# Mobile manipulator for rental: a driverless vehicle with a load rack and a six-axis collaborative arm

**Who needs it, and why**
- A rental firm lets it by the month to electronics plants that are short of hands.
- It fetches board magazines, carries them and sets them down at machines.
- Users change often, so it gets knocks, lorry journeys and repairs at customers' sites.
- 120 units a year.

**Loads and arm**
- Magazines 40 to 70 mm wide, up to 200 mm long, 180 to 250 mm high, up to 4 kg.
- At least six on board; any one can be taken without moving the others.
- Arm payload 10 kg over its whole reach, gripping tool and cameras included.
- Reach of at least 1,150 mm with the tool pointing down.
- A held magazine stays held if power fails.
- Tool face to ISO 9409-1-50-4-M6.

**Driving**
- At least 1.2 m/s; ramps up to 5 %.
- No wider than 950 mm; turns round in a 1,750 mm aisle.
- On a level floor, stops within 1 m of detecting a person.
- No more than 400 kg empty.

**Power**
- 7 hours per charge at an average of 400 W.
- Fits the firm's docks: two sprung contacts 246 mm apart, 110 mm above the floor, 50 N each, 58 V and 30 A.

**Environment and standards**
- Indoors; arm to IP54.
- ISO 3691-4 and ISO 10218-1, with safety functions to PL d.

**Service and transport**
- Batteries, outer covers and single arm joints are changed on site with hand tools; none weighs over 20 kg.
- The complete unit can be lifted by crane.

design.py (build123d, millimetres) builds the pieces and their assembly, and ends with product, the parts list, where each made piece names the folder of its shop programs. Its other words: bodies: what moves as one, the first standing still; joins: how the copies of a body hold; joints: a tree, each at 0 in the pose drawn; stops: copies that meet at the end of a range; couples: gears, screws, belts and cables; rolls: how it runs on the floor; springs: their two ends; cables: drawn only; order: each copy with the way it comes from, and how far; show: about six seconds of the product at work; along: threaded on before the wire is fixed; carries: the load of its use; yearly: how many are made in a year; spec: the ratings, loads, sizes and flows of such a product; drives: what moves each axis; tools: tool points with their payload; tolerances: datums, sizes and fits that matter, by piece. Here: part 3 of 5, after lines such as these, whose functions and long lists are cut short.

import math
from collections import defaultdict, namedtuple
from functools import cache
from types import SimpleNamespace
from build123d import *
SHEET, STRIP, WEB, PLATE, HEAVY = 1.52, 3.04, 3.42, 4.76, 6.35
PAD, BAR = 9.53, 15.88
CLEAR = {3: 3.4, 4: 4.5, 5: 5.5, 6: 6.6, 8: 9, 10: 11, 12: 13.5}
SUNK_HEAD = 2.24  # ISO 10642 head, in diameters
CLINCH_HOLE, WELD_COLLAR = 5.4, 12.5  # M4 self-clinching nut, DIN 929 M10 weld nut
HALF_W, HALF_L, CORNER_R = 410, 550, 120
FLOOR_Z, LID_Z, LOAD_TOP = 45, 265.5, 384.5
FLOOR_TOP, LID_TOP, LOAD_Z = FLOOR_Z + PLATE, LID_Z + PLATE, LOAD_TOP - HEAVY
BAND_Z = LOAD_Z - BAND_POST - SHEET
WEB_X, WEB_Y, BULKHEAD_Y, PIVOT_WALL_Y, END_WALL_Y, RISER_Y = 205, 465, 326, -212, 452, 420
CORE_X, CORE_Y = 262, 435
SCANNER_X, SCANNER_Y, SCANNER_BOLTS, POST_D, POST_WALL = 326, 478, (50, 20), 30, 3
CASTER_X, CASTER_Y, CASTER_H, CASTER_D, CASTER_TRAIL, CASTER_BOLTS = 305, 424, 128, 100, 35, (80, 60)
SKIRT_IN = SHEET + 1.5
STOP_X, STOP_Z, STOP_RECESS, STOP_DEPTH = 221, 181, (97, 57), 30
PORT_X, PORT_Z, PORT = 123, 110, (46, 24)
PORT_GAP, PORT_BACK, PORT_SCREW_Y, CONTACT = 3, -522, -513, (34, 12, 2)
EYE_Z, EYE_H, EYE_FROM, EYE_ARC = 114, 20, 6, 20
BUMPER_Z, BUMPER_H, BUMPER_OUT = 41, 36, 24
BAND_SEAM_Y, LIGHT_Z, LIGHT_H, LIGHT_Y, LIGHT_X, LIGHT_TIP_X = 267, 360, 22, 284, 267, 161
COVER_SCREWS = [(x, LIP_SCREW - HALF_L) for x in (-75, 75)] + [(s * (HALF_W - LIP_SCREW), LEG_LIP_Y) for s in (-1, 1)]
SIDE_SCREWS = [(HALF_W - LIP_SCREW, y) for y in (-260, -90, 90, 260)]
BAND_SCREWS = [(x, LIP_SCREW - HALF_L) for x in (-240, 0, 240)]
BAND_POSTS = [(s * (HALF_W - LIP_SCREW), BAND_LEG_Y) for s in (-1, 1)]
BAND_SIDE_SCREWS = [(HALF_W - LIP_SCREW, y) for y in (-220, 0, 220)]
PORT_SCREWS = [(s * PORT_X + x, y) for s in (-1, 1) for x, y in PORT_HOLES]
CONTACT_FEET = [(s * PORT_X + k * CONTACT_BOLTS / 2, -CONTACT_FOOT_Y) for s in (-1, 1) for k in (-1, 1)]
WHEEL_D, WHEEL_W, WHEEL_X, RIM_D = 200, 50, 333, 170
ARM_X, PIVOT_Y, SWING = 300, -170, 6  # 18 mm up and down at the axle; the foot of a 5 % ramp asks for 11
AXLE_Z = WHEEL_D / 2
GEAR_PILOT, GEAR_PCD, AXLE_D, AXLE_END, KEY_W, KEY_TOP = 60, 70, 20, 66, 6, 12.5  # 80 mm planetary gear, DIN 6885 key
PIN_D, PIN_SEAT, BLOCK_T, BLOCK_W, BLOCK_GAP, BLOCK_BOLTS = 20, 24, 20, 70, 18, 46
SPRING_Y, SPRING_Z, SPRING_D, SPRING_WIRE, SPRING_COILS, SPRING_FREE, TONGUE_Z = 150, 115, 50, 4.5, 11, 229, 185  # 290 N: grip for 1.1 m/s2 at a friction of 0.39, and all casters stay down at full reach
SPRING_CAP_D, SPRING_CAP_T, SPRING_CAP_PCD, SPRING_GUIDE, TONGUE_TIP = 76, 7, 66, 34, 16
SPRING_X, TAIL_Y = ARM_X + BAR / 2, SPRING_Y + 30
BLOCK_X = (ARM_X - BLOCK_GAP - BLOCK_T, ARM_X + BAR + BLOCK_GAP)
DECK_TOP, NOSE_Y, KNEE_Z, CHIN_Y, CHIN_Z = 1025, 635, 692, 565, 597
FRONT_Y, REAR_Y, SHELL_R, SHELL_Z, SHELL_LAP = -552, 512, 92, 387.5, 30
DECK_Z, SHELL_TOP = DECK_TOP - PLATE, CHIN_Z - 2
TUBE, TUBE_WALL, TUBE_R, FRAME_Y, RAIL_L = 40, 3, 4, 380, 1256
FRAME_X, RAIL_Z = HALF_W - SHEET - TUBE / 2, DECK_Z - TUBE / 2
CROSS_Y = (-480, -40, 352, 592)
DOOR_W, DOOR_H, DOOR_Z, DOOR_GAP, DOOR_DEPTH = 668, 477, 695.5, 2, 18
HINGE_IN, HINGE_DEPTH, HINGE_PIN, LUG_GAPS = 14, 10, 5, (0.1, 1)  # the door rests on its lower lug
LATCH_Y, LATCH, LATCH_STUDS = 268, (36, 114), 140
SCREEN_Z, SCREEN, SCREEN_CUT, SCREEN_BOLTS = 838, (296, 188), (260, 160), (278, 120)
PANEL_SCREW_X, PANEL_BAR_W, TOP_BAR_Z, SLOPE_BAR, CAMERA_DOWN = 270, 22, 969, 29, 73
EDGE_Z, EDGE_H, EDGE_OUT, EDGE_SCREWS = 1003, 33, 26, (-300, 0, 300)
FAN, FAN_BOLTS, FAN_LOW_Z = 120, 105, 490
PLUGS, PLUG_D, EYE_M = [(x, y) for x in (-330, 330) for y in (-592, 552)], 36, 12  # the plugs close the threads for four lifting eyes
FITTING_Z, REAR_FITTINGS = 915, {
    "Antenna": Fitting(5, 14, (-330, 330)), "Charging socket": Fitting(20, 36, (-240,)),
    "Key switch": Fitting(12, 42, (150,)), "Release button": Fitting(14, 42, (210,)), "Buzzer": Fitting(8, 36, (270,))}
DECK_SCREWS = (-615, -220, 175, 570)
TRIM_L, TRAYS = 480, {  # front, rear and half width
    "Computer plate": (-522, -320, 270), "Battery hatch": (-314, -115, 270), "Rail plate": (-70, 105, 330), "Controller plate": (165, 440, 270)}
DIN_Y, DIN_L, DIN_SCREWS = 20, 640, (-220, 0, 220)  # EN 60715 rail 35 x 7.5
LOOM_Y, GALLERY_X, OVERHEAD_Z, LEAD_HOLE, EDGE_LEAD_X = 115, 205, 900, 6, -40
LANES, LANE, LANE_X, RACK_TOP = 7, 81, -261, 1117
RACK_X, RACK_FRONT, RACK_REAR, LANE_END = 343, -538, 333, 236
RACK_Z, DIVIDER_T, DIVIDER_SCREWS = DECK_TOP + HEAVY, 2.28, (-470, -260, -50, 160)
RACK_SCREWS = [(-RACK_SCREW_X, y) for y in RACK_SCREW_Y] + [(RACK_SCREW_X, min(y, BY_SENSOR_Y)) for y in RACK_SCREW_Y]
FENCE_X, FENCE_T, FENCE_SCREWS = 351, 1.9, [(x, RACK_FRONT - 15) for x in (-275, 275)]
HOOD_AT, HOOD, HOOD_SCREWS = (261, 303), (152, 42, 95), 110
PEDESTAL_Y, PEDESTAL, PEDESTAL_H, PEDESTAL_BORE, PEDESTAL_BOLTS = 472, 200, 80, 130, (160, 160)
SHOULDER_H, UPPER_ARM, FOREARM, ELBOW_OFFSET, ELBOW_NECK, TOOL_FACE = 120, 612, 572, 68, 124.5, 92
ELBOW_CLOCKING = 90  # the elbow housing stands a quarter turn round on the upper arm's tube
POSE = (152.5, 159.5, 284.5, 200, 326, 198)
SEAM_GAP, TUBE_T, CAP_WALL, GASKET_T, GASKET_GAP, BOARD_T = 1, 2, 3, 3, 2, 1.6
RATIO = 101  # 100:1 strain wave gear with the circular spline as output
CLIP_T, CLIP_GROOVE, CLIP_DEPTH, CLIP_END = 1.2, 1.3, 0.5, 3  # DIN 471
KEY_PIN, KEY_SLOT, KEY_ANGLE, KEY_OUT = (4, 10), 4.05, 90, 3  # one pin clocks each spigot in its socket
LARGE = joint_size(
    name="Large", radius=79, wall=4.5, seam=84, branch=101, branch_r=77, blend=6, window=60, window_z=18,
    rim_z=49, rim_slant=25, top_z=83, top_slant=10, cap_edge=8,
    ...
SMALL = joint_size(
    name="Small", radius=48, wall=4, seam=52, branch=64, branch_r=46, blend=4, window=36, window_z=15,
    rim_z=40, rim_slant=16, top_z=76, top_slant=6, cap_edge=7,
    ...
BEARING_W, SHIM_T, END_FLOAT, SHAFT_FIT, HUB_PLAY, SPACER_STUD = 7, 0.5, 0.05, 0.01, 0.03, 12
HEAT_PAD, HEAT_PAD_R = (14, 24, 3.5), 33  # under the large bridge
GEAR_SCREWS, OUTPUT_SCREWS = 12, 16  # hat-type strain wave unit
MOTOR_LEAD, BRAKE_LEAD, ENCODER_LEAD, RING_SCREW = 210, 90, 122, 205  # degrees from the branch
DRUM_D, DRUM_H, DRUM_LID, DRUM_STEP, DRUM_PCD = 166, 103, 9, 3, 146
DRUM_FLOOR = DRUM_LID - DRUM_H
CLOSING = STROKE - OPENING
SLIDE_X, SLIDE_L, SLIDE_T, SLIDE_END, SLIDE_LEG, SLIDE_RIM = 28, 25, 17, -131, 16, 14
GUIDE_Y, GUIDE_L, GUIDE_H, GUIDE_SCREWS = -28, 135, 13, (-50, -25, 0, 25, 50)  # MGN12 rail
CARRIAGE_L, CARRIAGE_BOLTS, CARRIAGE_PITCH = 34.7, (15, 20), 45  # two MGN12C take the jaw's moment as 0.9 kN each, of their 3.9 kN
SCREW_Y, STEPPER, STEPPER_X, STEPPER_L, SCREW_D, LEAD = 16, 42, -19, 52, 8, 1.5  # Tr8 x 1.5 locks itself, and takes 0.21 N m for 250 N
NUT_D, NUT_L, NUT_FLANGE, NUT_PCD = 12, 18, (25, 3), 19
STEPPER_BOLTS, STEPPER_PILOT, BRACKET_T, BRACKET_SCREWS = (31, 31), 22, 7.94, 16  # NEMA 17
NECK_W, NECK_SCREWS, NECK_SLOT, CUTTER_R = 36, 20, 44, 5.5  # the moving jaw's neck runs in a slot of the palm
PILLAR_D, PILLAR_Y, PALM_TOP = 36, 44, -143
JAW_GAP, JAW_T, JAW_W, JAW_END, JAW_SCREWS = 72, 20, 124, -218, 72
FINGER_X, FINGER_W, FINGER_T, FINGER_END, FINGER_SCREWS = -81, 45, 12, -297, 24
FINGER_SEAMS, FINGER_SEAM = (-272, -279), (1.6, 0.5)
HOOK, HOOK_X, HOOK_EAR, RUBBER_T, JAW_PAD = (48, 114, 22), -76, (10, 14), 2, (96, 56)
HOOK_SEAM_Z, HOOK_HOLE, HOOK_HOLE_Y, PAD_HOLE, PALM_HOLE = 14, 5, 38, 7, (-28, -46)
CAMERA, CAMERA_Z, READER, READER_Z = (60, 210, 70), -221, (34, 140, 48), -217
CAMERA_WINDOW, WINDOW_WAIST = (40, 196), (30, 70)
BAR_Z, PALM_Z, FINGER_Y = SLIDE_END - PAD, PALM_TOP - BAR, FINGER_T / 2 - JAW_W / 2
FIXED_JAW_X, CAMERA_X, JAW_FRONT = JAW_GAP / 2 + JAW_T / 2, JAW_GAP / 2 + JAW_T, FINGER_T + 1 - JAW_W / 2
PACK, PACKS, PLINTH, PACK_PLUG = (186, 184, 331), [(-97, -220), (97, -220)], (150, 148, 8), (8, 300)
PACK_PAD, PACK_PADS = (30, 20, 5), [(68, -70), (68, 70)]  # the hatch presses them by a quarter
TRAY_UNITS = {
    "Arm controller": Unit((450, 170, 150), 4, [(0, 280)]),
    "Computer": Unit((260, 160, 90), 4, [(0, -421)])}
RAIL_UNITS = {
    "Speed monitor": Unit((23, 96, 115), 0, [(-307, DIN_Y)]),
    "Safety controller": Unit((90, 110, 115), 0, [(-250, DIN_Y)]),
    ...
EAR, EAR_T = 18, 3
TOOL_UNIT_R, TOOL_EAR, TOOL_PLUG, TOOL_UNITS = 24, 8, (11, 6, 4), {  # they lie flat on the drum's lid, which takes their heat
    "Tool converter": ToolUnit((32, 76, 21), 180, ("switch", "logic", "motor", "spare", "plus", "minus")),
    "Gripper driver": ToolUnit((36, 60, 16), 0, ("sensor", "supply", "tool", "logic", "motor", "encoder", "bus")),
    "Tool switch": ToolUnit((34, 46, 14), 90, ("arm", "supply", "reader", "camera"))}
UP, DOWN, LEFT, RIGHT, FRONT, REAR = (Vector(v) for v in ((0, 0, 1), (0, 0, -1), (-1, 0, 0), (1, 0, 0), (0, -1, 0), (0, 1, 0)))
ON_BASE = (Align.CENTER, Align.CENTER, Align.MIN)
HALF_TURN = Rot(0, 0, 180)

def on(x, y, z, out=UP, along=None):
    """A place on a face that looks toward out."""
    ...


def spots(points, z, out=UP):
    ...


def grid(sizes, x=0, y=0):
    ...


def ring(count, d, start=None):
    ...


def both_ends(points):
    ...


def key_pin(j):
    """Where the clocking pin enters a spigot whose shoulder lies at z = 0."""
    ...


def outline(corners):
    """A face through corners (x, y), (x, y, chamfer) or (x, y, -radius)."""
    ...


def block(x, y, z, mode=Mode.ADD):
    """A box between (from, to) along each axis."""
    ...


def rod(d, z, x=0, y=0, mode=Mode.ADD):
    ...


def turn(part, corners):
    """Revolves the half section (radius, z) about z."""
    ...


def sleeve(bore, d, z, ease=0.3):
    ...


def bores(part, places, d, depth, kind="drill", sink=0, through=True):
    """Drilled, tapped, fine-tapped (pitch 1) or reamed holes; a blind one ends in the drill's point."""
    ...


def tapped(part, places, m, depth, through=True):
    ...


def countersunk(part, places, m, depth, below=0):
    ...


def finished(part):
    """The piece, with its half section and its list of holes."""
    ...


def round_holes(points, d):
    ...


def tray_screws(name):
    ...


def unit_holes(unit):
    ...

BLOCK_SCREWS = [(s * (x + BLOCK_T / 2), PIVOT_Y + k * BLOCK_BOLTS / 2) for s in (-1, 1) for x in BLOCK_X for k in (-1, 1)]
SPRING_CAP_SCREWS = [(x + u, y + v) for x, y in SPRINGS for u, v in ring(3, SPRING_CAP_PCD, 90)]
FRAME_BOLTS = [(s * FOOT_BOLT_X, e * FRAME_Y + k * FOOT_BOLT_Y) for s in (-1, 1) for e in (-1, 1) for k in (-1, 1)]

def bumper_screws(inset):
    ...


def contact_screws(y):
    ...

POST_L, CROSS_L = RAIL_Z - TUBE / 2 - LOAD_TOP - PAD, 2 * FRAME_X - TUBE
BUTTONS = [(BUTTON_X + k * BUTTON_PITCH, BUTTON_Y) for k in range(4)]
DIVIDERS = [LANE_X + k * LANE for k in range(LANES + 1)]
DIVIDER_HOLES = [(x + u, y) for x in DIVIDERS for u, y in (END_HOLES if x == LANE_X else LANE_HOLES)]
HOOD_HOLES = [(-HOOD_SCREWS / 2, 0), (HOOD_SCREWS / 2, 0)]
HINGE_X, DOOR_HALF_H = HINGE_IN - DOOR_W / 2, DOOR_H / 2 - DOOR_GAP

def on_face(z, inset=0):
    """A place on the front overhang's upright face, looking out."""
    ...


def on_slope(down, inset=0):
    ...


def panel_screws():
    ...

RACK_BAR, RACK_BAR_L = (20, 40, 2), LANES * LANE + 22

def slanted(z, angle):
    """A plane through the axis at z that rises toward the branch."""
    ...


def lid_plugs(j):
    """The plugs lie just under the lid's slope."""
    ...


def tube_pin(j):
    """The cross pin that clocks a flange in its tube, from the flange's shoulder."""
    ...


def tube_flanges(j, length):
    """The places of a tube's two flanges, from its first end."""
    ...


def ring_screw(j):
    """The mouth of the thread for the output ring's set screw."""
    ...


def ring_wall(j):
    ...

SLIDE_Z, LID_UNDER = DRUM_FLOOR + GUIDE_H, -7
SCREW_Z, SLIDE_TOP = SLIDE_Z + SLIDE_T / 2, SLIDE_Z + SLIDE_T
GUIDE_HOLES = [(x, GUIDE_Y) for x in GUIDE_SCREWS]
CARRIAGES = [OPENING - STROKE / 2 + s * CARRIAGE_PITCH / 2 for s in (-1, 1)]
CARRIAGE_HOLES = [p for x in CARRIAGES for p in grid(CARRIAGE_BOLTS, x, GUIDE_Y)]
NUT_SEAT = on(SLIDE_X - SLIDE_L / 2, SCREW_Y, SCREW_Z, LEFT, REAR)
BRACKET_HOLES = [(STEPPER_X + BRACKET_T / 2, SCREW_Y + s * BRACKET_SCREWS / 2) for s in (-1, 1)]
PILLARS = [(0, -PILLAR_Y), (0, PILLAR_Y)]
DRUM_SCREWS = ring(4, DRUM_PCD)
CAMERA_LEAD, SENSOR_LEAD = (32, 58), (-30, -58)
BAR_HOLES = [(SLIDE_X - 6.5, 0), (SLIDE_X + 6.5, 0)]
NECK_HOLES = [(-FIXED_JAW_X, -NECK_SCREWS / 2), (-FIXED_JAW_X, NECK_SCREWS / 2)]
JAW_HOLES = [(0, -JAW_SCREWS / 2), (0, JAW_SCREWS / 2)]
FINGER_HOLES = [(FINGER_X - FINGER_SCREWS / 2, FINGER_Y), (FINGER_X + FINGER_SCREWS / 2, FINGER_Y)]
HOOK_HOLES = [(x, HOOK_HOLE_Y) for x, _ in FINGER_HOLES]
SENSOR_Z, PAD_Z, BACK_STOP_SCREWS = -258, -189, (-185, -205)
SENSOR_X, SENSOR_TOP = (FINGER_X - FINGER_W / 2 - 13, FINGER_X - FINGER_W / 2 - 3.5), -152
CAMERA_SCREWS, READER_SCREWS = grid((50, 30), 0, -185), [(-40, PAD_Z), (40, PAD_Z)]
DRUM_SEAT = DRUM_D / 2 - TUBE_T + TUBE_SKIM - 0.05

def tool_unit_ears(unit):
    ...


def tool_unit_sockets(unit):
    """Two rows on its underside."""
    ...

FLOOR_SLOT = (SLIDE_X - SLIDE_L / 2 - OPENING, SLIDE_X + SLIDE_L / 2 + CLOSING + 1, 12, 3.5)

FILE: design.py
def make_drum_floor():
    r, seat, shoulder = DRUM_D / 2, DRUM_SEAT, DRUM_FLOOR - DRUM_STEP
    start, end, half, corner = FLOOR_SLOT
    with BuildPart() as part:
        turn(part, [(0, -DRUM_H), (r, -DRUM_H, -5), (r, shoulder), (seat, shoulder), (seat, DRUM_FLOOR, 0.5), (0, DRUM_FLOOR)])
        with BuildSketch(Plane.XY.offset(DRUM_FLOOR)):
            with Locations(((start + end) / 2, 0)):
                RectangleRounded(end - start, 2 * half, corner)
        extrude(amount=-DRUM_LID, mode=Mode.SUBTRACT)
        bores(part, spots(DRUM_SCREWS, DRUM_FLOOR), CLEAR[5], DRUM_LID)
        bores(part, spots(BRACKET_HOLES, DRUM_FLOOR), CLEAR[4], DRUM_LID)
        bores(part, spots([CAMERA_LEAD, SENSOR_LEAD], DRUM_FLOOR), 10, DRUM_LID)
        tapped(part, spots(GUIDE_HOLES, DRUM_FLOOR), 3, DRUM_LID)
        countersunk(part, spots(PILLARS, DRUM_FLOOR), 6, DRUM_LID)
    return finished(part)


def make_pillar():
    height = -DRUM_H - PALM_TOP
    with BuildPart() as part:
        turn(part, [(0, 0), (PILLAR_D / 2, 0, 1), (PILLAR_D / 2, height, 1), (0, height)])
        tapped(part, [on(0, 0, height), on(0, 0, 0, DOWN)], 6, 13, through=False)
    return finished(part)


def make_guide_rail():
    with BuildPart() as part:
        extrude(Plane.YZ * outline([(-6, 0), (6, 0), (6, 4), (5, 5), (6, 6), (6, 8), (-6, 8), (-6, 6), (-5, 5), (-6, 4)]), GUIDE_L / 2, both=True)
        for x in GUIDE_SCREWS:
            rod(3.5, (0, 8), x, 0, Mode.SUBTRACT)
            rod(6, (3.5, 8), x, 0, Mode.SUBTRACT)
    return finished(part)


def make_guide_block():
    with BuildPart() as part:
        groove = [(6.05, 3), (6.05, 4), (5.05, 5), (6.05, 6), (6.05, 8.05)]
        extrude(Plane.YZ * outline([(-13.5, GUIDE_H), (13.5, GUIDE_H), (13.5, 3), *groove, *[(-y, z) for y, z in groove[::-1]], (-13.5, 3)]), CARRIAGE_L / 2, both=True)
        bores(part, spots(grid(CARRIAGE_BOLTS), GUIDE_H), 3, 3.5)
    return finished(part)


def nut_screws(z):
    return [NUT_SEAT * Pos(x, y, z) for x, y in ring(2, NUT_PCD, 0)]


def make_slide():
    """Its long arm lies on both guide blocks and passes beside the motor; the short one takes the nut and the leg."""
    tail, left, right = CARRIAGES[0] - SLIDE_L / 2, SLIDE_X - SLIDE_L / 2, SLIDE_X + SLIDE_L / 2
    front, inner, rear = GUIDE_Y - SLIDE_RIM, GUIDE_Y + SLIDE_RIM, SCREW_Y + SLIDE_RIM
    with BuildPart() as part:
        extrude(Pos(0, 0, SLIDE_Z) * outline([(tail, front, -2), (right, front, 12), (right, rear, -2), (left, rear, -1), (left, inner, -CUTTER_R), (tail, inner, -2)]), SLIDE_T)
        bores(part, spots(CARRIAGE_HOLES, SLIDE_TOP), CLEAR[3], SLIDE_T)
        bores(part, spots(BAR_HOLES, SLIDE_TOP), CLEAR[5], SLIDE_T)
        bores(part, [NUT_SEAT], NUT_D, SLIDE_L, "ream", sink=NUT_D + 0.6)
        tapped(part, nut_screws(0), 3, 8, through=False)
    return finished(part)


def make_slide_leg():
    with BuildPart() as part:
        block((SLIDE_X - SLIDE_L / 2, SLIDE_X + SLIDE_L / 2), (-SLIDE_LEG / 2, SLIDE_LEG / 2), (SLIDE_END, SLIDE_Z))
        tapped(part, spots(BAR_HOLES, SLIDE_Z) + spots(BAR_HOLES, SLIDE_END, DOWN), 5, 15, through=False)
    return finished(part)


def make_stepper():
    """From its front face, the shaft toward +z."""
    with BuildPart() as part:
        extrude(outline([(x, y, 3) for x, y in ring(4, STEPPER * math.sqrt(2))]), -STEPPER_L)
        rod(STEPPER_PILOT, (0, 2))
        rod(14.2, (-STEPPER_L + 3, -3), mode=Mode.SUBTRACT)
        rod(SCREW_D + 0.1, (-3, 2), mode=Mode.SUBTRACT)
        bores(part, spots(grid(STEPPER_BOLTS), 0), 3, 5)
    return finished(part)


def make_motor_bracket():
    """About the motor's axis, from its face."""
    foot, half = DRUM_FLOOR - SCREW_Z, STEPPER / 2
    with BuildPart() as part:
        extrude(outline([(-half, foot), (half, foot), (half, half, -4), (-half, half, -4)]), BRACKET_T)
        rod(STEPPER_PILOT + 0.3, (0, BRACKET_T), mode=Mode.SUBTRACT)
        countersunk(part, spots(grid(STEPPER_BOLTS), BRACKET_T), 3, BRACKET_T)
        tapped(part, [on(s * BRACKET_SCREWS / 2, foot, BRACKET_T / 2, FRONT) for s in (-1, 1)], 4, 8.5, through=False)
    return finished(part)


def make_lead_screw():
    end = SLIDE_X - SLIDE_L / 2 + CLOSING + NUT_L + 2 - STEPPER_X
    with BuildPart() as part:
        turn(part, [(0, 3.1 - STEPPER_L), (7, 3.1 - STEPPER_L), (7, -3.1), (SCREW_D / 2, -3.1), (SCREW_D / 2, end, 0.5), (0, end)])
    return finished(part)


def make_lead_nut():
    """From under its flange, which bears the grip."""
    bore, (flange, t) = SCREW_D / 2 + 0.05, NUT_FLANGE
    with BuildPart() as part:
        turn(part, [(bore, -NUT_L), (NUT_D / 2 - 0.02, -NUT_L, 0.5), (NUT_D / 2 - 0.02, 0), (flange / 2, 0), (flange / 2, t), (bore, t)])
        bores(part, spots(ring(2, NUT_PCD, 0), t), CLEAR[3], t)
    return finished(part)


def make_tool_unit(unit):
    """From its metal base plate; its keyed sockets look down."""
    width, length, height = unit.size
    with BuildPart() as part:
        with BuildSketch():
            RectangleRounded(width, length, 4)
            round_holes(tool_unit_ears(unit), CLEAR[3])
        extrude(amount=-EAR_T)
        block((-width / 2, width / 2), (TOOL_EAR - length / 2, length / 2 - TOOL_EAR), (-height, -EAR_T))
        with BuildSketch(Plane.XY.offset(-height)):
            with Locations(*tool_unit_sockets(unit).values()):
                Rectangle(*TOOL_PLUG[:2])
        extrude(amount=TOOL_PLUG[2], mode=Mode.SUBTRACT)
    return finished(part)


def make_slide_bar():
    left, right, half = -JAW_GAP / 2 - JAW_T, SLIDE_X + SLIDE_L / 2 + 2, NECK_W / 2
    with BuildPart() as part:
        extrude(outline([(left, -half, -2), (right, -half, -4), (right, half, -4), (left, half, -2)]), PAD)
        countersunk(part, spots(BAR_HOLES, 0, DOWN), 5, PAD)
        countersunk(part, spots(NECK_HOLES, PAD), 5, PAD)
    return finished(part)


def make_palm():
    """Its arm carries the finger, which stands still while the jaw opens behind it. The end of its slot stops the shut jaw."""
    end, front, arm, edge, half = FINGER_X - FINGER_W / 2, -JAW_W / 2, FINGER_T - JAW_W / 2, -JAW_GAP / 2, NECK_SLOT / 2
    slot = [(edge, half, -2), (edge + CLOSING, half, -1), (edge + CLOSING, -half, -1), (edge, -half, -2)]
    with BuildPart() as part:
        extrude(outline([(end, front), (CAMERA_X, front), (CAMERA_X, JAW_W / 2), (edge, JAW_W / 2), *slot, (edge, arm, -0.8), (end, arm)]), BAR)
        countersunk(part, spots(PILLARS, 0, DOWN), 6, BAR)
        countersunk(part, spots([(x + FIXED_JAW_X, y) for x, y in JAW_HOLES], BAR), 5, BAR)
        countersunk(part, spots(FINGER_HOLES, BAR), 4, BAR)
        bores(part, spots([PALM_HOLE], 0, DOWN), 5, BAR)
    return finished(part)


def make_moving_jaw():
    """From the top of its neck."""
    shoulder, end, half, rear = PALM_Z - 1 - BAR_Z, JAW_END - BAR_Z, NECK_W / 2, JAW_W / 2 - 1
    neck = [(half, shoulder, -CUTTER_R), (half, 0), (-half, 0), (-half, shoulder, -CUTTER_R)]
    with BuildPart() as part:
        extrude(Plane.YZ * outline([(JAW_FRONT, end), (rear, end), (rear, shoulder), *neck, (JAW_FRONT, shoulder)]), JAW_T / 2, both=True)
        tapped(part, spots([(0, y) for _, y in NECK_HOLES], 0), 5, 13, through=False)
    return finished(part)


def make_fixed_jaw():
    with BuildPart() as part:
        block((-JAW_T / 2, JAW_T / 2), (-JAW_W / 2, JAW_W / 2), (JAW_END, PALM_Z))
        tapped(part, spots(JAW_HOLES, PALM_Z), 5, 13, through=False)
        countersunk(part, [on(-JAW_T / 2, y, z, LEFT) for y, z in CAMERA_SCREWS], 5, JAW_T)
        tapped(part, [on(0, JAW_W / 2, z, REAR) for z in BACK_STOP_SCREWS], 5, 11, through=False)
    return finished(part)


def make_jaw_pad():
    with BuildPart() as part:
        with BuildSketch():
            RectangleRounded(*JAW_PAD, 3)
            round_holes([(y, z - PAD_Z) for y, z in CAMERA_SCREWS], 12)
        extrude(amount=RUBBER_T)
    return finished(part)


def make_back_stop():
    """The plate across the far end of the jaws, from its outer face."""
    with BuildPart() as part:
        extrude(outline([(2 - JAW_GAP / 2, JAW_END, -3), (CAMERA_X - 1, JAW_END, -3), (CAMERA_X - 1, PALM_TOP - 1, -3), (2 - JAW_GAP / 2, PALM_TOP - 1, -3)]), HEAVY)
        countersunk(part, spots([(FIXED_JAW_X, z) for z in BACK_STOP_SCREWS], 0, DOWN), 5, HEAVY)
    return finished(part)


def make_finger():
    (width, depth), front = FINGER_SEAM, -FINGER_T / 2
    with BuildPart() as part:
        block((-FINGER_W / 2, FINGER_W / 2), (front, FINGER_T / 2), (FINGER_END, PALM_Z))
        for z in FINGER_SEAMS:
            block((-FINGER_W, FINGER_W), (front, front + depth), (z - width / 2, z + width / 2), Mode.SUBTRACT)
        across = [(x - FINGER_X, 0) for x, _ in FINGER_HOLES]
        tapped(part, spots(across, PALM_Z), 4, 11, through=False)
        tapped(part, spots(across, FINGER_END, DOWN), 5, 13, through=False)
        bores(part, [on(x, front, SENSOR_Z, FRONT) for x, _ in across], CLEAR[4], FINGER_T)
        bores(part, [on(x, front, SENSOR_Z + 11, FRONT) for x, _ in across], 3, FINGER_T)
    return finished(part)


def hook_plan():
    (width, length, _), (out, ear) = HOOK, HOOK_EAR
    x, y = HOOK_X - width / 2, -JAW_W / 2 - 3
    end = y + length
    return outline([(x, y, -4), (x + width, y, -4), (x + width, end, -4), (x - out, end, -4), (x - out, end - ear, -4), (x, end - ear - out, -8)])


def make_hook():
    (width, depth), plan = FINGER_SEAM, hook_plan().bounding_box()
    with BuildPart() as part:
        extrude(hook_plan(), HOOK[2])
        block((plan.min.X, plan.max.X), (plan.min.Y, plan.min.Y + depth), (HOOK_SEAM_Z - width / 2, HOOK_SEAM_Z + width / 2), Mode.SUBTRACT)
        countersunk(part, spots(FINGER_HOLES, 0, DOWN), 5, HOOK[2])
        bores(part, spots(HOOK_HOLES, 0, DOWN), HOOK_HOLE, 10, through=False)
    return finished(part)


def make_hook_pad():
    """A key reaches the hook's screws through it."""
    with BuildPart() as part:
        with BuildSketch():
            add(hook_plan())
            round_holes(FINGER_HOLES + HOOK_HOLES, PAD_HOLE)
        extrude(amount=RUBBER_T)
    return finished(part)


def make_finger_sensor():
    back, left = FINGER_Y + FINGER_T / 2, FINGER_X - FINGER_W / 2
    with BuildPart() as part:
        block(SENSOR_X, (back - 10, back + 26), (FINGER_END + 2, SENSOR_TOP))
        block((SENSOR_X[1], left + FINGER_W - 4), (back, back + 16), (FINGER_END + 2, SENSOR_Z + 20))
        with Locations(*(on(SENSOR_X[0], back + 8, z, LEFT) for z in (-185, -210))):
            Cylinder(4, 9, align=ON_BASE)
        with Locations(on(SENSOR_X[0], back + 8, FINGER_END + 8, FRONT)):
            Cylinder(8, 36)
        bores(part, [on(x, back, SENSOR_Z, FRONT) for x, _ in FINGER_HOLES], 4, 10)
    return finished(part)


def make_camera_window():
    """Waisted between its two lenses."""
    (width, length), (waist, neck) = CAMERA_WINDOW, WINDOW_WAIST
    flare = neck / 2 + width - waist
    side = [(width / 2, -length / 2), (width / 2, -flare), (waist / 2, -neck / 2), (waist / 2, neck / 2), (width / 2, flare), (width / 2, length / 2)]
    with BuildPart() as part:
        extrude(outline(both_ends(side)), 1)
    return finished(part)

def make_wrist_camera():
    """From the middle of its window's face."""
    with BuildPart() as part:
        Box(*CAMERA, align=ON_BASE)
        chamfer(part.edges().filter_by(Axis.Y), 2)
        add(make_camera_window(), mode=Mode.SUBTRACT)
        bores(part, [on(-CAMERA[0] / 2, y, z - CAMERA_Z, LEFT) for y, z in CAMERA_SCREWS], 5, 12)
        bores(part, [on(CAMERA[0] / 2, y, z - CAMERA_Z, RIGHT) for y, z in READER_SCREWS], 4, 9)
        bores(part, [on(0, -CAMERA[1] / 2, CAMERA[2] - 6, FRONT)], 6, 3)
    return finished(part)


def make_code_reader():
    with BuildPart() as part:
        Box(*READER, align=ON_BASE)
        chamfer(part.edges().filter_by(Axis.Y), 1.5)
        block((-14, 14), (-66, 66), (0, 1), Mode.SUBTRACT)
        block((2, 10), (-READER[1] / 2, 4 - READER[1] / 2), (22, 40), Mode.SUBTRACT)
        bores(part, [on(READER[0] / 2, y, z - READER_Z, RIGHT) for y, z in READER_SCREWS], CLEAR[4], READER[0])
    return finished(part)


# ================================================================ standard parts
SCREW_KINDS = {"Cap screw": "ISO4762", "Button screw": "ISO7380", "Flat screw": "ISO10642"}


def make_screw(kind, m, length):
    r, tip = m / 2, min(0.12 * m, 0.6)
    key = {3: 2.5, 4: 3, 5: 4, 6: 5, 8: 6, 10: 8}[m] if kind == "Cap screw" else {3: 2, 4: 2.5, 5: 3, 6: 4}[m]
    if kind == "Cap screw":
        rim = {3: 5.5, 4: 7, 5: 8.5, 6: 10, 8: 13, 10: 16}[m] / 2
        head, top = [(r, 0), (rim, 0), (rim, m, 0.1 * m), (0, m)], m
    elif kind == "Button screw":
        rim, top = {3: 5.7, 4: 7.6, 5: 9.5, 6: 10.5}[m] / 2, 0.55 * m
        head = [(r, 0), (rim, 0), (rim, 0.15 * top), (0.9 * rim, 0.4 * top), (0.42 * rim, top), (0, top)]
    else:
        rim, top = SUNK_HEAD * r, 0
        head = [(r, r - rim), (rim, 0), (0, 0)]
    with BuildPart() as part:
        turn(part, [(0, -length), (r, -length, tip), *head])
        with BuildSketch(Plane.XY.offset(top)):
            RegularPolygon(key / 2, 6, major_radius=False)
        extrude(amount=-(0.55 if kind == "Cap screw" else 0.35) * m, mode=Mode.SUBTRACT)
    return finished(part)


def make_nut(m, flats, height):
    with BuildPart() as part:
        with BuildSketch():
            RegularPolygon(flats / 2, 6, major_radius=False)
            Circle(m / 2, mode=Mode.SUBTRACT)
        extrude(amount=height)
    return finished(part)


def make_hexagon_bolt(m, length, flats, height):
    with BuildPart() as part:
        turn(part, [(0, -length), (m / 2, -length, 0.12 * m), (m / 2, 0), (0, 0)])
        with BuildSketch():
            RegularPolygon(flats / 2, 6, major_radius=False)
        extrude(amount=height)
    return finished(part)


def make_weld_nut():
    with BuildPart() as part:
        add(make_nut(10, 17, 8))
        turn(part, sleeve(10, WELD_COLLAR, (-1.15, 0), 0))
    return finished(part)


def make_clinch_nut():
    with BuildPart() as part:
        turn(part, [(2, -0.9), (CLINCH_HOLE / 2, -0.9), (CLINCH_HOLE / 2, 0), (3.95, 0), (3.95, 2), (2, 2)])
    return finished(part)


def make_set_screw(m, length):
    with BuildPart() as part:
        turn(part, [(0, -length), (m / 2, -length, 0.12 * m), (m / 2, 0), (0, 0)])
        with BuildSketch():
            RegularPolygon(m / 4, 6, major_radius=False)
        extrude(amount=-m / 2, mode=Mode.SUBTRACT)
    return finished(part)


def make_pin(d, length):
    with BuildPart() as part:
        turn(part, [(0, 0), (d / 2, 0, d / 10), (d / 2, length, d / 10), (0, length)])
    return finished(part)


# ================================================================ where each copy lies, and the order in which it goes in
PLACES, BODIES, JOINS, JOINTS, COUPLES, DRIVES, STOPS, COILS = defaultdict(list), defaultdict(list), [], [], [], [], [], []
SIDES = (("left", -1), ("right", 1))
ENDS, FROM_INSIDE = (Pos(), HALF_TURN), Rot(180, 0, 0) * Pos(0, 0, SHEET)


def point(place, *xyz):
    return [round(v, 3) for v in (place * Pos(*xyz)).position]


def heading(place, way=UP):
    return [round(v, 5) + 0 for v in (place * Pos(way)).position - place.position]


class Bench:
    """A group that is built aside: its copies, placed in its own frame, and its steps."""

    def __init__(self, name, body="chassis", frame=Pos()):
        self.name, self.body, self.frame, self.steps = name, body, frame, []

    def copy(self, name, place, body=None):
        PLACES[name].append(self.frame * place)
        BODIES[body or self.body].append(copy := f"{name}-{len(PLACES[name])}")
        return copy

    def step(self, copies, way, travel, **how):
        path = {"path": [heading(self.frame, move) for move in way]} if isinstance(way, list) else {"from": heading(self.frame, way), "travel": travel}
        self.steps.append({"put": copies, **(how or (path if self.steps else {}))})

    def put(self, name, place=Pos(), way=UP, travel=400, body=None, joined=(), **how):
        copy = self.copy(name, place, body)
        self.step([copy], way, travel, **how)
        JOINS.extend([copy, other, kind] for other, kind in joined)
        return copy

    def unit(self, parts, way=UP, travel=400):
        copies = [self.copy(*part) for part in parts]
        self.step(copies, way, travel)
        return copies

    def fasten(self, name, places, travel, body=None, then=(), **how):
        """Fasteners, each along its own axis; then: the further moves of their way out."""
        ways = defaultdict(list)
        for place in places:
            ways[tuple(heading(place))].append(self.copy(name, place, body))
        for way, copies in ways.items():
            self.step(copies, [Vector(way) * travel, *then] if then else Vector(way), travel)
            self.steps[-1].update(how)
        return [copy for copies in ways.values() for copy in copies]

    def screws(self, kind, m, length, places, body=None, **how):
        return self.fasten(f"{kind} screw M{m}x{length}", places, length + 6, body, **how)

    def mount(self, group, way=UP, travel=400):
        self.steps.append({"group": group.name, "steps": group.steps})
        self.step([f"@{group.name}"], way, travel)


def weld(*copies):
    return [(copy, "weld") for copy in copies]


def hinge(name, base, moves, place, **more):
    JOINTS.append({"name": name, "type": "hinge", "on": base, "moves": moves, "at": point(place, 0, 0, 0), "axis": heading(place), **more})


def across(x, y, z):
    """A plate that stands along the robot: its x along y, its thickness along x."""
    return on(x, y, z, RIGHT, REAR)


def athwart(x, y, z):
    """A plate that stands across the robot: its x along x, its thickness toward the front."""
    return on(x, y, z, FRONT, RIGHT)


def weld_chassis():
    bench = Bench("chassis weldment")
    floor = bench.put("Floor plate", Pos(0, 0, FLOOR_Z))
    webs = {s: bench.put("Web", across(s * (WEB_X + WEB / 2) - WEB / 2, 0, FLOOR_TOP), joined=weld(floor)) for _, s in SIDES}
    for end in ENDS:
        bench.put("End wall", end * athwart(0, -END_WALL_Y, FLOOR_TOP), joined=weld(floor, *webs.values()))
    bulkheads = []
    for _, s in SIDES:
        for e in (-1, 1):
            bulkheads.append(bench.put("Bulkhead", on(s * (WEB_X + WEB), e * (BULKHEAD_Y + WEB / 2) + s * WEB / 2, FLOOR_TOP, FRONT * s, RIGHT * s), joined=weld(floor, webs[s])))
            shelf = on(s * CASTER_X, e * CASTER_Y, CASTER_H + HEAVY * (s != e), UP * s * e, RIGHT * s)
            bench.put("Caster shelf", shelf, joined=weld(bulkheads[-1], webs[s]))
        bulkheads.append(bench.put("Bulkhead", on(s * (WEB_X + WEB), PIVOT_WALL_Y + s * WEB / 2, FLOOR_TOP, FRONT * s, RIGHT * s), joined=weld(floor, webs[s])))
    lid = bench.put("Chassis lid", Pos(0, 0, LID_Z), joined=weld(*webs.values(), *bulkheads))
    core = [bench.put("Core side", end * across(CORE_X - WEB, 0, LID_TOP), joined=weld(lid)) for end in ENDS]
    core += [bench.put("Core end", end * athwart(0, WEB - CORE_Y, LID_TOP), joined=weld(lid, *core[:2])) for end in ENDS]
    core += [bench.put("Corner post", end * Pos(SCANNER_X, -SCANNER_Y, LID_TOP), joined=weld(lid)) for end in ENDS]
    top = Bench("load plate with nuts")
    plate = top.put("Load plate", Pos(0, 0, LOAD_Z))
    for place in spots(FRAME_BOLTS, LOAD_Z, DOWN):
        top.put("Weld nut", place, DOWN, 30, joined=weld(plate))
    bench.mount(top)
    JOINS.extend([plate, wall, "weld"] for wall in core)
    return bench


def fit_casters(bench):
    wheels = []
    for k, (x, y) in enumerate(grid((2 * CASTER_X, 2 * CASTER_Y)), 1):
        top, fork, wheel = Pos(x, y, CASTER_H), f"caster fork {k}", f"caster wheel {k}"
        axle = top * on(0, CASTER_TRAIL, CASTER_D / 2 - CASTER_H, RIGHT)
        copies = bench.unit([("Caster plate", top), ("Caster fork", top, fork), ("Caster wheel", axle, wheel)], DOWN, CASTER_H)
        bench.screws("Cap", 6, 10, spots(grid(CASTER_BOLTS, x, y), CASTER_H - 4, DOWN))
        hinge(f"caster swivel {k}", "chassis", fork, top)
        hinge(wheel, fork, wheel, axle)
        wheels.append([wheel, copies[2]])
    return wheels


def fit_drive(bench, side, s):
    out, swing, wheel = RIGHT * s, f"{side} swing arm", f"{side} wheel"
    axle = on(s * ARM_X, 0, AXLE_Z, out, REAR * s)
    pivot = on(s * ARM_X, PIVOT_Y, AXLE_Z, out)
    module = Bench(f"{side} drive", swing)
    arm = module.put("Swing arm", across(s * SPRING_X - BAR / 2, 0, AXLE_Z))
    module.put("Pivot pin", pivot, -out, 90, joined=[(arm, "press")])
    for k, (x, way) in enumerate(((BLOCK_X[0], out), (BLOCK_X[1] + BLOCK_T, -out))):
        bearing = Bench(f"{side} pivot bearing {k + 1}")
        seat = on(s * x, PIVOT_Y, AXLE_Z, way, UP.cross(way))
        housing = bearing.put("Pivot block", seat)
        bearing.put("Bush", seat * Pos(0, 0, BLOCK_T), way, 40, joined=[(housing, "press")])
        module.mount(bearing, -way, 60)
    motor = module.unit([("Gearmotor", axle), ("Gearmotor shaft", axle, wheel)], -out, 100)
    module.screws("Cap", 6, 30, [axle * Pos(x, y, BAR) for x, y in ring(4, GEAR_PCD)])
    rim, hub_place = Bench(f"{side} wheel with tyre", wheel), axle * Pos(0, 0, WHEEL_X - ARM_X)
    hub = rim.put("Wheel hub", hub_place)
    tyre = rim.put("Tyre", hub_place, out, 80, joined=[(hub, "press")])
    module.mount(rim, out, 80)
    module.put("End washer", axle * Pos(0, 0, AXLE_END), out, 40, wheel)
    module.screws("Cap", 6, 16, [axle * Pos(0, 0, AXLE_END + 3)], wheel)
    bench.mount(module, out, 420)
    bench.screws("Cap", 8, 20, spots([p for p in BLOCK_SCREWS if p[0] * s > 0], FLOOR_Z, DOWN))
    x, y = s * SPRING_X, SPRING_Y
    spring = bench.put("Spring", Pos(x, y, SPRING_Z), UP, 300)
    cap = bench.put("Spring cap", Pos(x, y, LID_TOP), UP, 200)
    bench.fasten("Draw bolt", spots([p for p in SPRING_CAP_SCREWS if p[0] * s > 0], LID_TOP + SPRING_CAP_T), 200)
    hinge(swing, "chassis", swing, on(s * ARM_X, PIVOT_Y, AXLE_Z, RIGHT), range=[-SWING, SWING], holds_by="load")  # the floor holds it against its spring
    hinge(wheel, swing, wheel, on(s * ARM_X, 0, AXLE_Z, RIGHT))
    STOPS.extend([{"joint": swing, "at": -SWING, "between": [arm, "Floor plate-1"]}, {"joint": swing, "at": SWING, "between": [arm, cap]}])
    COILS.append({"copy": spring, "from": [swing, [x, y, SPRING_Z]], "to": ["chassis", [x, y, LID_TOP]]})
    DRIVES.append({"joint": wheel, "by": motor, "rated": 45, "peak": 60, "speed": 688, "brake": True})  # capped at 1.2 m/s
    return [wheel, tyre]


def fit_units(bench, units, z):
    for name, unit in units.items():
        for x, y in unit.places:
            bench.put(name, Pos(x, y, z))
        bench.screws("Cap", unit.m, 8, spots(unit_holes(unit), z + EAR_T))


def clinch(bench, sheet, points, z):
    JOINS.extend([nut, sheet, "press"] for nut in bench.fasten("Clinch nut", spots(points, z, DOWN), 10))


def fit_floor_sensors(bench, end, front, way_in):
    for x in (-PORT_X, PORT_X):
        bench.put("Floor sensor", end * Pos(x, 0), front, 100)
    bench.screws("Cap", 4, 8, [end * p for p in spots(PORT_SCREWS, FLOOR_TOP + EAR_T)], then=way_in)


def fit_contacts(bench, end, front, way_in):
    for pole, x in (("plus", -PORT_X), ("minus", PORT_X)):
        contact = Bench(f"{pole} contact on its bracket", frame=end * Pos(x, 0))
        contact.put("Contact bracket")
        contact.unit([("Contact block", Pos()), ("Charging contact", Pos())], FRONT, 30)
        contact.screws("Cap", 4, 12, contact_screws(PORT_BACK + PLATE))
        bench.mount(contact, front, 120)
    bench.screws("Cap", 5, 10, spots(CONTACT_FEET, FLOOR_TOP + PLATE), then=way_in)


def fit_base_covers(bench):
    """All their screws are driven from above, and a key reaches those of the covers through the scanner slot."""
    for end, fit_ports, title in zip(ENDS, (fit_floor_sensors, fit_contacts), ("front", "rear")):
        front = Vector(heading(end, FRONT))
        way_in = [UP * 110, front * 250]
        fit_ports(bench, end, front, way_in)
        low = Bench(f"{title} skirt", frame=end)
        skirt = low.put("Skirt")
        clinch(low, skirt, COVER_SCREWS, FLOOR_Z - SHEET)
        low.put("Lead grommet", on(EDGE_LEAD_X, SKIRT_IN + SHEET - HALF_L, BUMPER_Z + BUMPER_H / 2, REAR), REAR, 10, joined=[(skirt, "press")])
        low.put("Bumper", Pos(), FRONT, 300)
        low.screws("Button", 4, 8, bumper_screws(SKIRT_IN + SHEET))
        for flip in (0, 180):
            low.put("Corner sensor", Pos(0, 0, EYE_Z) * Rot(0, flip, 0), REAR, 60, joined=[(skirt, "glue")])
        bench.mount(low, front, 300)
        bench.screws("Button", 4, 10, [end * p for p in spots(COVER_SCREWS, FLOOR_TOP)], then=way_in)
        side = Bench(f"{title} cover", frame=end)
        cover, wall = side.put("End cover"), athwart(STOP_X, SHEET - HALF_L, STOP_Z)
        clinch(side, cover, COVER_SCREWS, LID_Z - SHEET)
        side.put("Stop cup", wall, REAR, 60, joined=[(cover, "glue")])
        side.put("Stop button", wall * Pos(0, 0, -STOP_DEPTH), FRONT, 100)
        side.put("Panel nut", wall * Pos(0, 0, -STOP_DEPTH - 7), REAR, 60)
        bench.mount(side, front, 300)
        bench.screws("Flat", 4, 10, [end * p for p in spots(COVER_SCREWS, LID_TOP)])
    for end, title in zip(ENDS, ("right", "left")):
        right, side = Vector(heading(end, RIGHT)), Bench(f"{title} cover", frame=end)
        clinch(side, side.put("Side cover"), SIDE_SCREWS, LID_Z - SHEET)
        bench.mount(side, right, 60)
        bench.screws("Flat", 4, 10, [end * p for p in spots(SIDE_SCREWS, LID_TOP)])
        bench.put("Band side", end, right, 60)
        bench.screws("Button", 4, 6, [end * p for p in spots(BAND_SIDE_SCREWS, LOAD_TOP + SHEET)])


def fit_light_bands(bench):
    """Scanners and bands go on and come off with the cabinet in place; in service their screws are reached through its doors."""
    for end, title in zip(ENDS, ("front", "rear")):
        front, band = Vector(heading(end, FRONT)), Bench(f"{title} light band", frame=end)
        bench.put("Scanner", end * Pos(-SCANNER_X, -SCANNER_Y, LOAD_Z), front, 200)
        bench.screws("Flat", 4, 12, [end * p for p in spots(grid(SCANNER_BOLTS, -SCANNER_X, -SCANNER_Y), LOAD_TOP)], then=[UP * 100, front * -200, UP * 700])
        shell = band.put("Band end")
        clinch(band, shell, BAND_POSTS, BAND_Z)
        for flip in (0, 180):
            lens = band.put("Light lens", Pos(0, 0, LIGHT_Z) * Rot(0, flip, 0), REAR, 300, joined=[(shell, "glue")])
            band.put("LED strip", Pos(0, 0, LIGHT_Z) * Rot(0, flip, 0), REAR, 300, joined=[(lens, "glue")])
        band.fasten("Band post", spots(BAND_POSTS, BAND_Z + SHEET), 80)
        bench.mount(band, front, 320)
        bench.screws("Button", 4, 6, [end * p for p in spots(BAND_SCREWS, LOAD_TOP + SHEET)], then=[UP * 400, front * 200])
        for x, y in BAND_POSTS:
            bench.screws("Cap", 4, 12, [end * on(x, y, LOAD_TOP)], then=[Vector(heading(end, LEFT)) * math.copysign(100, x), UP * 700])


TRAY_TOP = LOAD_TOP + PLATE


def fit_trays(bench):
    """With the hatch off, each battery lifts by its handle and leaves by the door on its side."""
    for x, y in PACKS:
        pack = bench.put("Battery", Pos(x, y, FLOOR_TOP))
        for u, v in PACK_PADS:
            bench.put("Battery pad", Pos(x + math.copysign(u, x), y + v, FLOOR_TOP + PACK[2]), joined=[(pack, "glue")])
    for name, edges in TRAYS.items():
        tray = Bench(f"{name.lower()} with trim")
        plate = tray.put(name, Pos(0, 0, LOAD_TOP))
        for y, end, way in zip(edges, ENDS, (FRONT, REAR)):
            if abs(y - DIN_Y) < 1.5 * LOOM_Y:
                tray.put("Edge trim", Pos(0, y, LOAD_TOP) * end, way, 20, joined=[(plate, "clamp")])
        bench.mount(tray)
        bench.screws("Cap", 5, 10, spots(tray_screws(name), TRAY_TOP))
    fit_units(bench, TRAY_UNITS, TRAY_TOP)
    rail = bench.put("DIN rail", Pos(0, DIN_Y, TRAY_TOP))
    bench.screws("Button", 4, 6, spots([(x, DIN_Y) for x in DIN_SCREWS], TRAY_TOP + 1))
    for name, unit in RAIL_UNITS.items():
        for x, y in unit.places:
            bench.put(name, Pos(x, y, TRAY_TOP), joined=[(rail, "clamp")])


def fit_fan(bench, face):
    bench.put("Fan", face * Pos(0, 0, -SHEET), -Vector(heading(face)), 60)
    bench.screws("Button", 4, 10, [face * Pos(x, y) for x, y in grid((FAN_BOLTS, FAN_BOLTS))])


def fit_door(bench, side, s, panel, lugs, keeper):
    face, out, body, cam_body = on(s * HALF_W, 0, DOOR_Z, LEFT * s, REAR), RIGHT * s, f"{side} door", f"{side} latch"
    group = Bench(f"{side} door with studs", body, face)
    door = group.put("Door")
    studs = [Pos(LATCH_Y, y) for y in (-LATCH_STUDS / 2, LATCH_STUDS / 2)]
    for stud in studs:
        group.put("Clinch stud", stud, DOWN, 20, joined=[(door, "press")])  # its head sinks flush into the sheet
    bench.mount(group, out, 100)
    latch = bench.unit([("Latch", face * Pos(LATCH_Y, 0), body), ("Latch cam", face * Pos(LATCH_Y, 0), cam_body)], [-out * 100, UP * 500])
    bench.fasten("Nut M4", [face * stud * Pos(0, 0, SHEET + 2.5) for stud in studs], 20, body, then=[-out * 80, UP * 500])
    for lug, way, gap in zip(lugs, (FRONT, REAR), LUG_GAPS[::-s]):
        pin = face * on(HINGE_X, way.Y * (DOOR_HALF_H + gap + PLATE), HINGE_DEPTH, -way)
        bench.put("Hinge pin", pin, -Vector(heading(pin)), 20, joined=[(lug, "press")])
    swing = 180 - 2 * math.degrees(math.atan(HINGE_DEPTH / HINGE_IN))
    hinge(body, "chassis", body, face * on(HINGE_X, 0, HINGE_DEPTH, REAR), range=[0, round(swing)], after={cam_body: 90}, holds_by="hand")
    hinge(cam_body, body, cam_body, face * Pos(LATCH_Y, 0), range=[0, 90], holds_by=latch)
    STOPS.extend([{"joint": body, "at": 0, "between": [door, keeper]}, {"joint": body, "at": round(swing), "between": [door, panel]}])


def build_cabinet():
    bench, posts, rails = Bench("cabinet"), {}, {}
    for _, s in SIDES:
        side = Bench(f"frame side {s + 2}")
        rails[s] = side.put("Long rail", athwart(s * FRAME_X, 0, RAIL_Z))
        for e in (-1, 1):
            posts[s, e] = side.put("Frame post", Pos(s * FRAME_X, e * FRAME_Y, LOAD_TOP + PAD + POST_L / 2), DOWN, 50, joined=weld(rails[s]))
            side.put("Frame foot", Pos(0, e * FRAME_Y, LOAD_TOP) * Rot(0, 0, 90 - 90 * s), DOWN, 50, joined=weld(posts[s, e]))
        bench.mount(side, RIGHT * s, 50)
        if s < 0:
            cross = [bench.put("Cross rail", across(0, y, RAIL_Z), UP, 80, joined=weld(rails[s])) for y in CROSS_Y]
    JOINS.extend([rail, rails[1], "weld"] for rail in cross)
    bench.put("Arm plate", Pos(0, PEDESTAL_Y, DECK_Z - BAR), UP, 50, joined=weld(*cross[2:]))
    for x, y in PLUGS:
        bench.put("Lifting lug", Pos(x, y, DECK_Z - BAR) * Rot(0, 0, 0 if x > 0 else 180), UP, 50, joined=weld(rails[math.copysign(1, x)]))
    doors = []
    for side, s in SIDES:
        face = on(s * HALF_W, 0, DOOR_Z, LEFT * s, REAR)
        first, second = LUG_GAPS[::-s]
        lugs = [bench.put("Hinge lug", face * on(HINGE_X, y, HINGE_DEPTH, FRONT, RIGHT), REAR, 30, joined=weld(posts[s, -1])) for y in (-DOOR_HALF_H - first, DOOR_HALF_H + second + PLATE)]
        keeper = bench.put("Keeper", face * Pos(0, 0, DOOR_DEPTH), FRONT, 30, joined=weld(posts[s, 1]))
        panel = bench.put(f"{side.title()} panel", Pos(), RIGHT * s, 200, joined=weld(rails[s], posts[s, -1], posts[s, 1]))
        doors.append((side, s, panel, lugs, keeper))
    panels = weld(*(door[2] for door in doors))
    bench.put("Front panel", athwart(0, FRONT_Y, 0), FRONT, 100, joined=panels)
    bench.put("Rear panel", HALF_TURN * athwart(0, -REAR_Y, 0), REAR, 150, joined=panels)
    for end in ENDS:
        for place in (on_face(TOP_BAR_Z, SHEET + PLATE), on_slope(SLOPE_BAR, SHEET + PLATE)):
            bench.put("Panel bar", end * place, Vector(heading(end, FRONT)), 100, joined=panels)
    for _, s in SIDES:
        for y in DECK_SCREWS:
            bench.put("Rivet nut", Pos(s * FRAME_X, y, DECK_Z), UP, 20, joined=[(rails[s], "crimp")])
    for door in doors:
        fit_door(bench, *door)
    fit_fan(bench, HALF_TURN * athwart(0, -REAR_Y, FAN_LOW_Z))
    return bench


def fit_overhang(bench, end, name):
    group = Bench(name.lower())
    sheet = group.put(name, end)
    group.put("Lead grommet", end * on_face(EDGE_Z) * Pos(EDGE_LEAD_X, 0) * FROM_INSIDE, Vector(heading(end, REAR)), 10, joined=[(sheet, "press")])
    group.put("Safety edge", end * on_face(EDGE_Z), Vector(heading(end, FRONT)), 40)
    group.screws("Button", 4, 8, [end * on_face(EDGE_Z) * Pos(x, 0) * FROM_INSIDE for x in EDGE_SCREWS])
    if name == "Front overhang":
        screen = on_face(SCREEN_Z)
        JOINS.append([*group.unit([("Touchscreen", screen), ("Screen glass", screen * Pos(0, 1, 5.5))], FRONT, 60), "glue"])
        group.screws("Button", 4, 6, [screen * Pos(x, y) * FROM_INSIDE for x, y in grid(SCREEN_BOLTS)])
    else:
        fit_fan(group, end * on_face(SCREEN_Z))
        for title, fitting in REAR_FITTINGS.items():
            for x in fitting.places:
                group.put(title, end * on_face(FITTING_Z) * Pos(x, 0), REAR, 60)
                group.put("Panel nut", end * on_face(FITTING_Z) * Pos(x, 0) * FROM_INSIDE, FRONT, 60)
    bench.mount(group, Vector(heading(end, FRONT)), 260)
    bench.screws("Button", 4, 6, [end * place for place in panel_screws()])


def build_deck():
    bench = Bench("deck with controls")
    deck = bench.put("Deck", Pos(0, 0, DECK_Z))
    bench.put("Deck grommet", Pos(0, PEDESTAL_Y, DECK_TOP), UP, 20, joined=[(deck, "press")])
    bench.put("Sensor grommet", on(*HOOD_AT, DECK_Z, DOWN), DOWN, 20, joined=[(deck, "press")])
    for name, (x, y) in zip(["Green button"] * 3 + ["Stop button"], BUTTONS):
        bench.put(name, Pos(x, y, DECK_TOP), UP, 60)
        bench.put("Panel nut", Pos(x, y, DECK_Z - 4), DOWN, 60)
    return bench


def fit_rack(bench):
    rack, comb = Bench("rack"), Bench("dividers")
    rack.put("Rack plate", Pos(0, 0, DECK_TOP))
    bar = comb.put("Rack bar", Pos(LANE_X + LANES * LANE / 2, LANE_END + RACK_BAR[1] / 2, RACK_TOP - RACK_BAR[0] / 2))
    for x in DIVIDERS:
        comb.put("End divider" if x == LANE_X else "Divider", Pos(x, 0, RACK_Z), FRONT, 30, joined=weld(bar))
    rack.mount(comb, UP, 120)
    rack.screws("Flat", 3, 8, spots(DIVIDER_HOLES, RACK_Z + DIVIDER_T))
    sensor = Pos(*HOOD_AT, RACK_Z)
    rack.put("Rack sensor", sensor, UP, 120)
    rack.screws("Flat", 4, 12, [sensor * p for p in spots(HOOD_HOLES, -HEAVY, DOWN)])
    rack.put("Sensor hood", sensor * Pos(0, 0, HOOD[2]), UP, 60)
    rack.screws("Button", 4, 8, [sensor * p for p in spots(HOOD_HOLES, HOOD[2] + SHEET)])
    bench.mount(rack, UP, 150)
    bench.screws("Flat", 4, 12, spots(RACK_SCREWS, RACK_Z))
    bench.put("Rack fence", Pos(0, 0, DECK_TOP), UP, 120)
    bench.screws("Button", 4, 6, spots(FENCE_SCREWS, DECK_TOP + FENCE_T))


# ---------------------------------------------------------------- the arm's frames: each joint's housing and its output
def next_housing(output, j):
    return output * Pos(0, 0, -j.seam - j.branch) * Rot(0, -90, 0)


OUTPUT_1 = Pos(0, PEDESTAL_Y, DECK_TOP + PEDESTAL_H + SHOULDER_H)
HOUSING_1 = OUTPUT_1 * Rot(0, 0, POSE[0])
OUTPUT_2 = HOUSING_1 * Pos(LARGE.branch + LARGE.seam, 0, 0) * Rot(0, 90, 0)
HOUSING_2 = OUTPUT_2 * Rot(0, 0, POSE[1])
HOUSING_3 = HOUSING_2 * Pos(UPPER_ARM, 0, 0) * HALF_TURN * Rot(ELBOW_CLOCKING, 0, 0)
OUTPUT_3 = HOUSING_3 * Rot(0, 0, POSE[2])
ELBOW = OUTPUT_3 * Pos(0, 0, -LARGE.seam - ELBOW_OFFSET)
HOUSING_4 = ELBOW * Pos(FOREARM, 0, 0) * Rot(0, 180, 0)
OUTPUT_4 = HOUSING_4 * Rot(0, 0, POSE[3])
HOUSING_5 = next_housing(OUTPUT_4, SMALL)
OUTPUT_5 = HOUSING_5 * Rot(0, 0, POSE[4])
HOUSING_6 = next_housing(OUTPUT_5, SMALL)
OUTPUT_6 = HOUSING_6 * Rot(0, 0, POSE[5])
TOOL = OUTPUT_6 * Pos(0, 0, -TOOL_FACE)
Axle = namedtuple("Axle", "name size housing output case_body output_body case_moves rated peak speed")
AXES = [Axle("base", LARGE, HOUSING_1, OUTPUT_1, "shoulder", "chassis", True, 280, 430, 120),
        Axle("shoulder", LARGE, HOUSING_2, OUTPUT_2, "upper arm", "shoulder", True, 280, 430, 120),
        Axle("elbow", LARGE, HOUSING_3, OUTPUT_3, "upper arm", "forearm", False, 160, 230, 180),
        Axle("wrist 1", SMALL, HOUSING_4, OUTPUT_4, "forearm", "wrist 1", False, 52, 56, 180),
        Axle("wrist 2", SMALL, HOUSING_5, OUTPUT_5, "wrist 1", "wrist 2", False, 52, 56, 180),
        Axle("wrist 3", SMALL, HOUSING_6, OUTPUT_6, "wrist 2", "tool", False, 52, 56, 180)]


def fit_key_pin(bench, end, piece):
    """end: the pin's outer end, looking out."""
    JOINS.extend([pin, piece, "press"] for pin in bench.fasten("Key pin", [end * Pos(0, 0, -KEY_PIN[1])], 2 * KEY_PIN[1]))


def build_joint(axis):
    """Its zero is taken on the bench from the output flange's pin and kept on its board, so a joint can be exchanged."""
    j, rotor_body, turned = axis.size, f"{axis.name} rotor", axis.housing.inverse() * axis.output
    size, reach = j.name, 3 * j.radius
    joint, motor, shaft, output = (Bench(f"{axis.name} {title}", body, axis.housing) for title, body in (
        ("joint", axis.case_body), ("motor", axis.case_body), ("rotor shaft", rotor_body), ("output", axis.output_body)))
    spacers = ring(3, j.spacer_pcd)

    case = motor.put(f"{size} motor case")
    front = motor.unit([(f"{size} bearing outer", Pos(0, 0, j.ledge_z - BEARING_W)), (f"{size} bearing inner", Pos(0, 0, j.ledge_z - BEARING_W), rotor_body)], UP, reach)
    stator = motor.put(f"{size} stator", Pos(0, 0, j.stator_z), UP, reach, joined=[(case, "glue")])
    spindle = shaft.put(f"{size} rotor shaft")
    rotor = shaft.put(f"{size} rotor", Pos(0, 0, j.stator_z), UP, reach, joined=[(spindle, "glue")])
    motor.mount(shaft, UP, reach)
    back = motor.unit([(f"{size} bearing outer", Pos(0, 0, j.plate_z - 2)), (f"{size} bearing inner", Pos(0, 0, j.plate_z - 2), rotor_body)], UP, reach)
    motor.put(f"{size} bearing shim", Pos(0, 0, j.plate_z - 2 + BEARING_W), UP, reach)
    motor.put(f"{size} rear plate", Pos(), UP, reach)
    motor.fasten(f"{size} spacer", spots(spacers, j.brake_z), 20)
    # The seal goes in last: until then a tube anvil backs the front bearing's inner ring through its seat.
    motor.put(f"{size} shaft seal", Pos(0, 0, j.ledge_z - BEARING_W - 7), DOWN, reach, joined=[(case, "press")])

    joint.put(f"{size} housing")
    joint.mount(motor, DOWN, reach)
    gear = joint.unit([(f"{size} flexspline", Pos()), (f"{size} output bearing outer", Pos()), (f"{size} wave generator", Pos(), rotor_body),
                       (f"{size} output bearing inner", turned, axis.output_body), (f"{size} circular spline", turned, axis.output_body)], DOWN, reach)
    joint.put(f"{size} circlip", Pos(0, 0, j.front_clip_z - CLIP_T), body=rotor_body, in_place="opened")
    joint.screws("Cap", j.gear_m, j.gear_l, spots(ring(GEAR_SCREWS, j.gear_pcd), j.race_z, DOWN))
    flange = output.put(f"{size} output flange", turned * Pos(0, 0, j.output_z))
    guard = output.put(f"{size} cable guard", turned, UP, 30, joined=[(flange, "press")])
    fit_key_pin(output, turned * Pos(0, 0, j.output_z) * key_pin(j) * Pos(0, 0, KEY_OUT), flange)
    output.put(f"{size} felt ring", turned * Pos(0, 0, j.spline_z), UP, reach, joined=[(flange, "glue")])
    output.put(f"{size} O-ring", turned * Pos(0, 0, j.output_z + j.collar / 2), in_place="opened")  # stretched over the collar
    joint.mount(output, DOWN, reach)
    joint.screws("Cap", j.gear_m, j.output_l, [turned * p for p in spots(ring(OUTPUT_SCREWS, j.output_pcd, 0), j.spline_z - j.web, DOWN)], axis.output_body)
    joint.unit([(f"{size} brake", Pos(0, 0, j.brake_z)), (f"{size} brake disc", Pos(0, 0, j.brake_z), rotor_body)], UP, reach)
    joint.put(f"{size} motor encoder ring", Pos(0, 0, j.head_z), UP, reach, rotor_body)
    joint.put(f"{size} circlip", Pos(0, 0, j.rear_clip_z), body=rotor_body, in_place="opened")
    scale = Pos(0, 0, j.head_z) * Rot(0, 0, RING_SCREW)
    joint.put(f"{size} output encoder ring", scale, UP, reach, axis.output_body)
    joint.fasten("Set screw M3x6", [scale * ring_screw(j) * Pos(0, 0, 6.01 - ring_wall(j))], 14, axis.output_body)
    joint.put(f"{size} encoder head", Pos(0, 0, j.head_z), UP, reach)
    end, top = Bench(f"{axis.name} guard shield", axis.case_body, axis.housing), j.shield_z + STRIP
    shield = end.put(f"{size} guard shield", Pos(0, 0, j.shield_z))
    steady = end.unit([(f"{size} guard bearing outer", Pos(0, 0, top)), (f"{size} guard bearing inner", Pos(0, 0, top), axis.output_body)], UP, 20)
    joint.mount(end, UP, reach)
    joint.screws("Flat", j.m, j.brake_l, spots(ring(3, j.brake_pcd, 0), top))
    joint.put(f"{size} guard liner", turned * Pos(0, 0, j.guard_top), UP, 20, axis.output_body, [(guard, "press")])
    if j is LARGE:
        joint.put("Heat pad", Rot(0, 0, MOTOR_LEAD) * Pos(HEAT_PAD_R, 0, top), UP, reach, joined=[(shield, "glue")])
    joint.put(f"{size} driver board", Pos(0, 0, j.board_z), UP, reach)
    joint.fasten(f"{size} top spacer", spots(spacers, j.board_z + BOARD_T), 20)
    lid = Bench(f"{axis.name} lid", axis.case_body, axis.housing)
    cap = lid.put(f"{size} cap")
    lid.put(f"{size} gasket", slanted(j.rim_z, j.rim_slant).location * Pos(0, 0, GASKET_GAP - GASKET_T), DOWN, 40, joined=[(cap, "glue")])
    joint.mount(lid, UP, reach)
    joint.screws("Button", j.m, 8, spots(spacers, j.boss_z + CAP_WALL))
    JOINS.extend([plug, cap, "press"] for plug in joint.fasten(f"{size} lid plug", lid_plugs(j), 20))

    JOINS.extend([[front[0], case, "press"], [steady[0], shield, "press"], [front[1], spindle, "press"], [back[1], spindle, "press"]])
    bodies = (axis.output_body, axis.case_body) if axis.case_moves else (axis.case_body, axis.output_body)
    hinge(axis.name, *bodies, axis.housing, range=[-360, 360])
    hinge(rotor_body, axis.case_body, rotor_body, axis.housing)
    COUPLES.append({"follows": rotor_body, "drive": axis.name, "ratio": -RATIO if axis.case_moves else RATIO, "between": [gear[2], gear[0 if axis.case_moves else 4]], "unit": True})
    DRIVES.append({"joint": axis.name, "by": [stator, rotor], "rated": axis.rated, "peak": axis.peak, "speed": axis.speed, "brake": True})
    return joint


def build_tube(j, name, length, body, socket):
    """From the face of the socket that takes its first flange."""
    bench = Bench(name.lower(), body, socket * Pos(0, 0, j.tube_collar))
    tube = bench.put(name)
    for place, way in zip(tube_flanges(j, length), (DOWN, UP)):
        flange = bench.put(f"{j.name} tube flange", place, way, 60, joined=[(tube, "glue")])
        fit_key_pin(bench, place * tube_pin(j), flange)
        fit_key_pin(bench, place * key_pin(j) * Pos(0, 0, KEY_OUT), flange)
    return bench
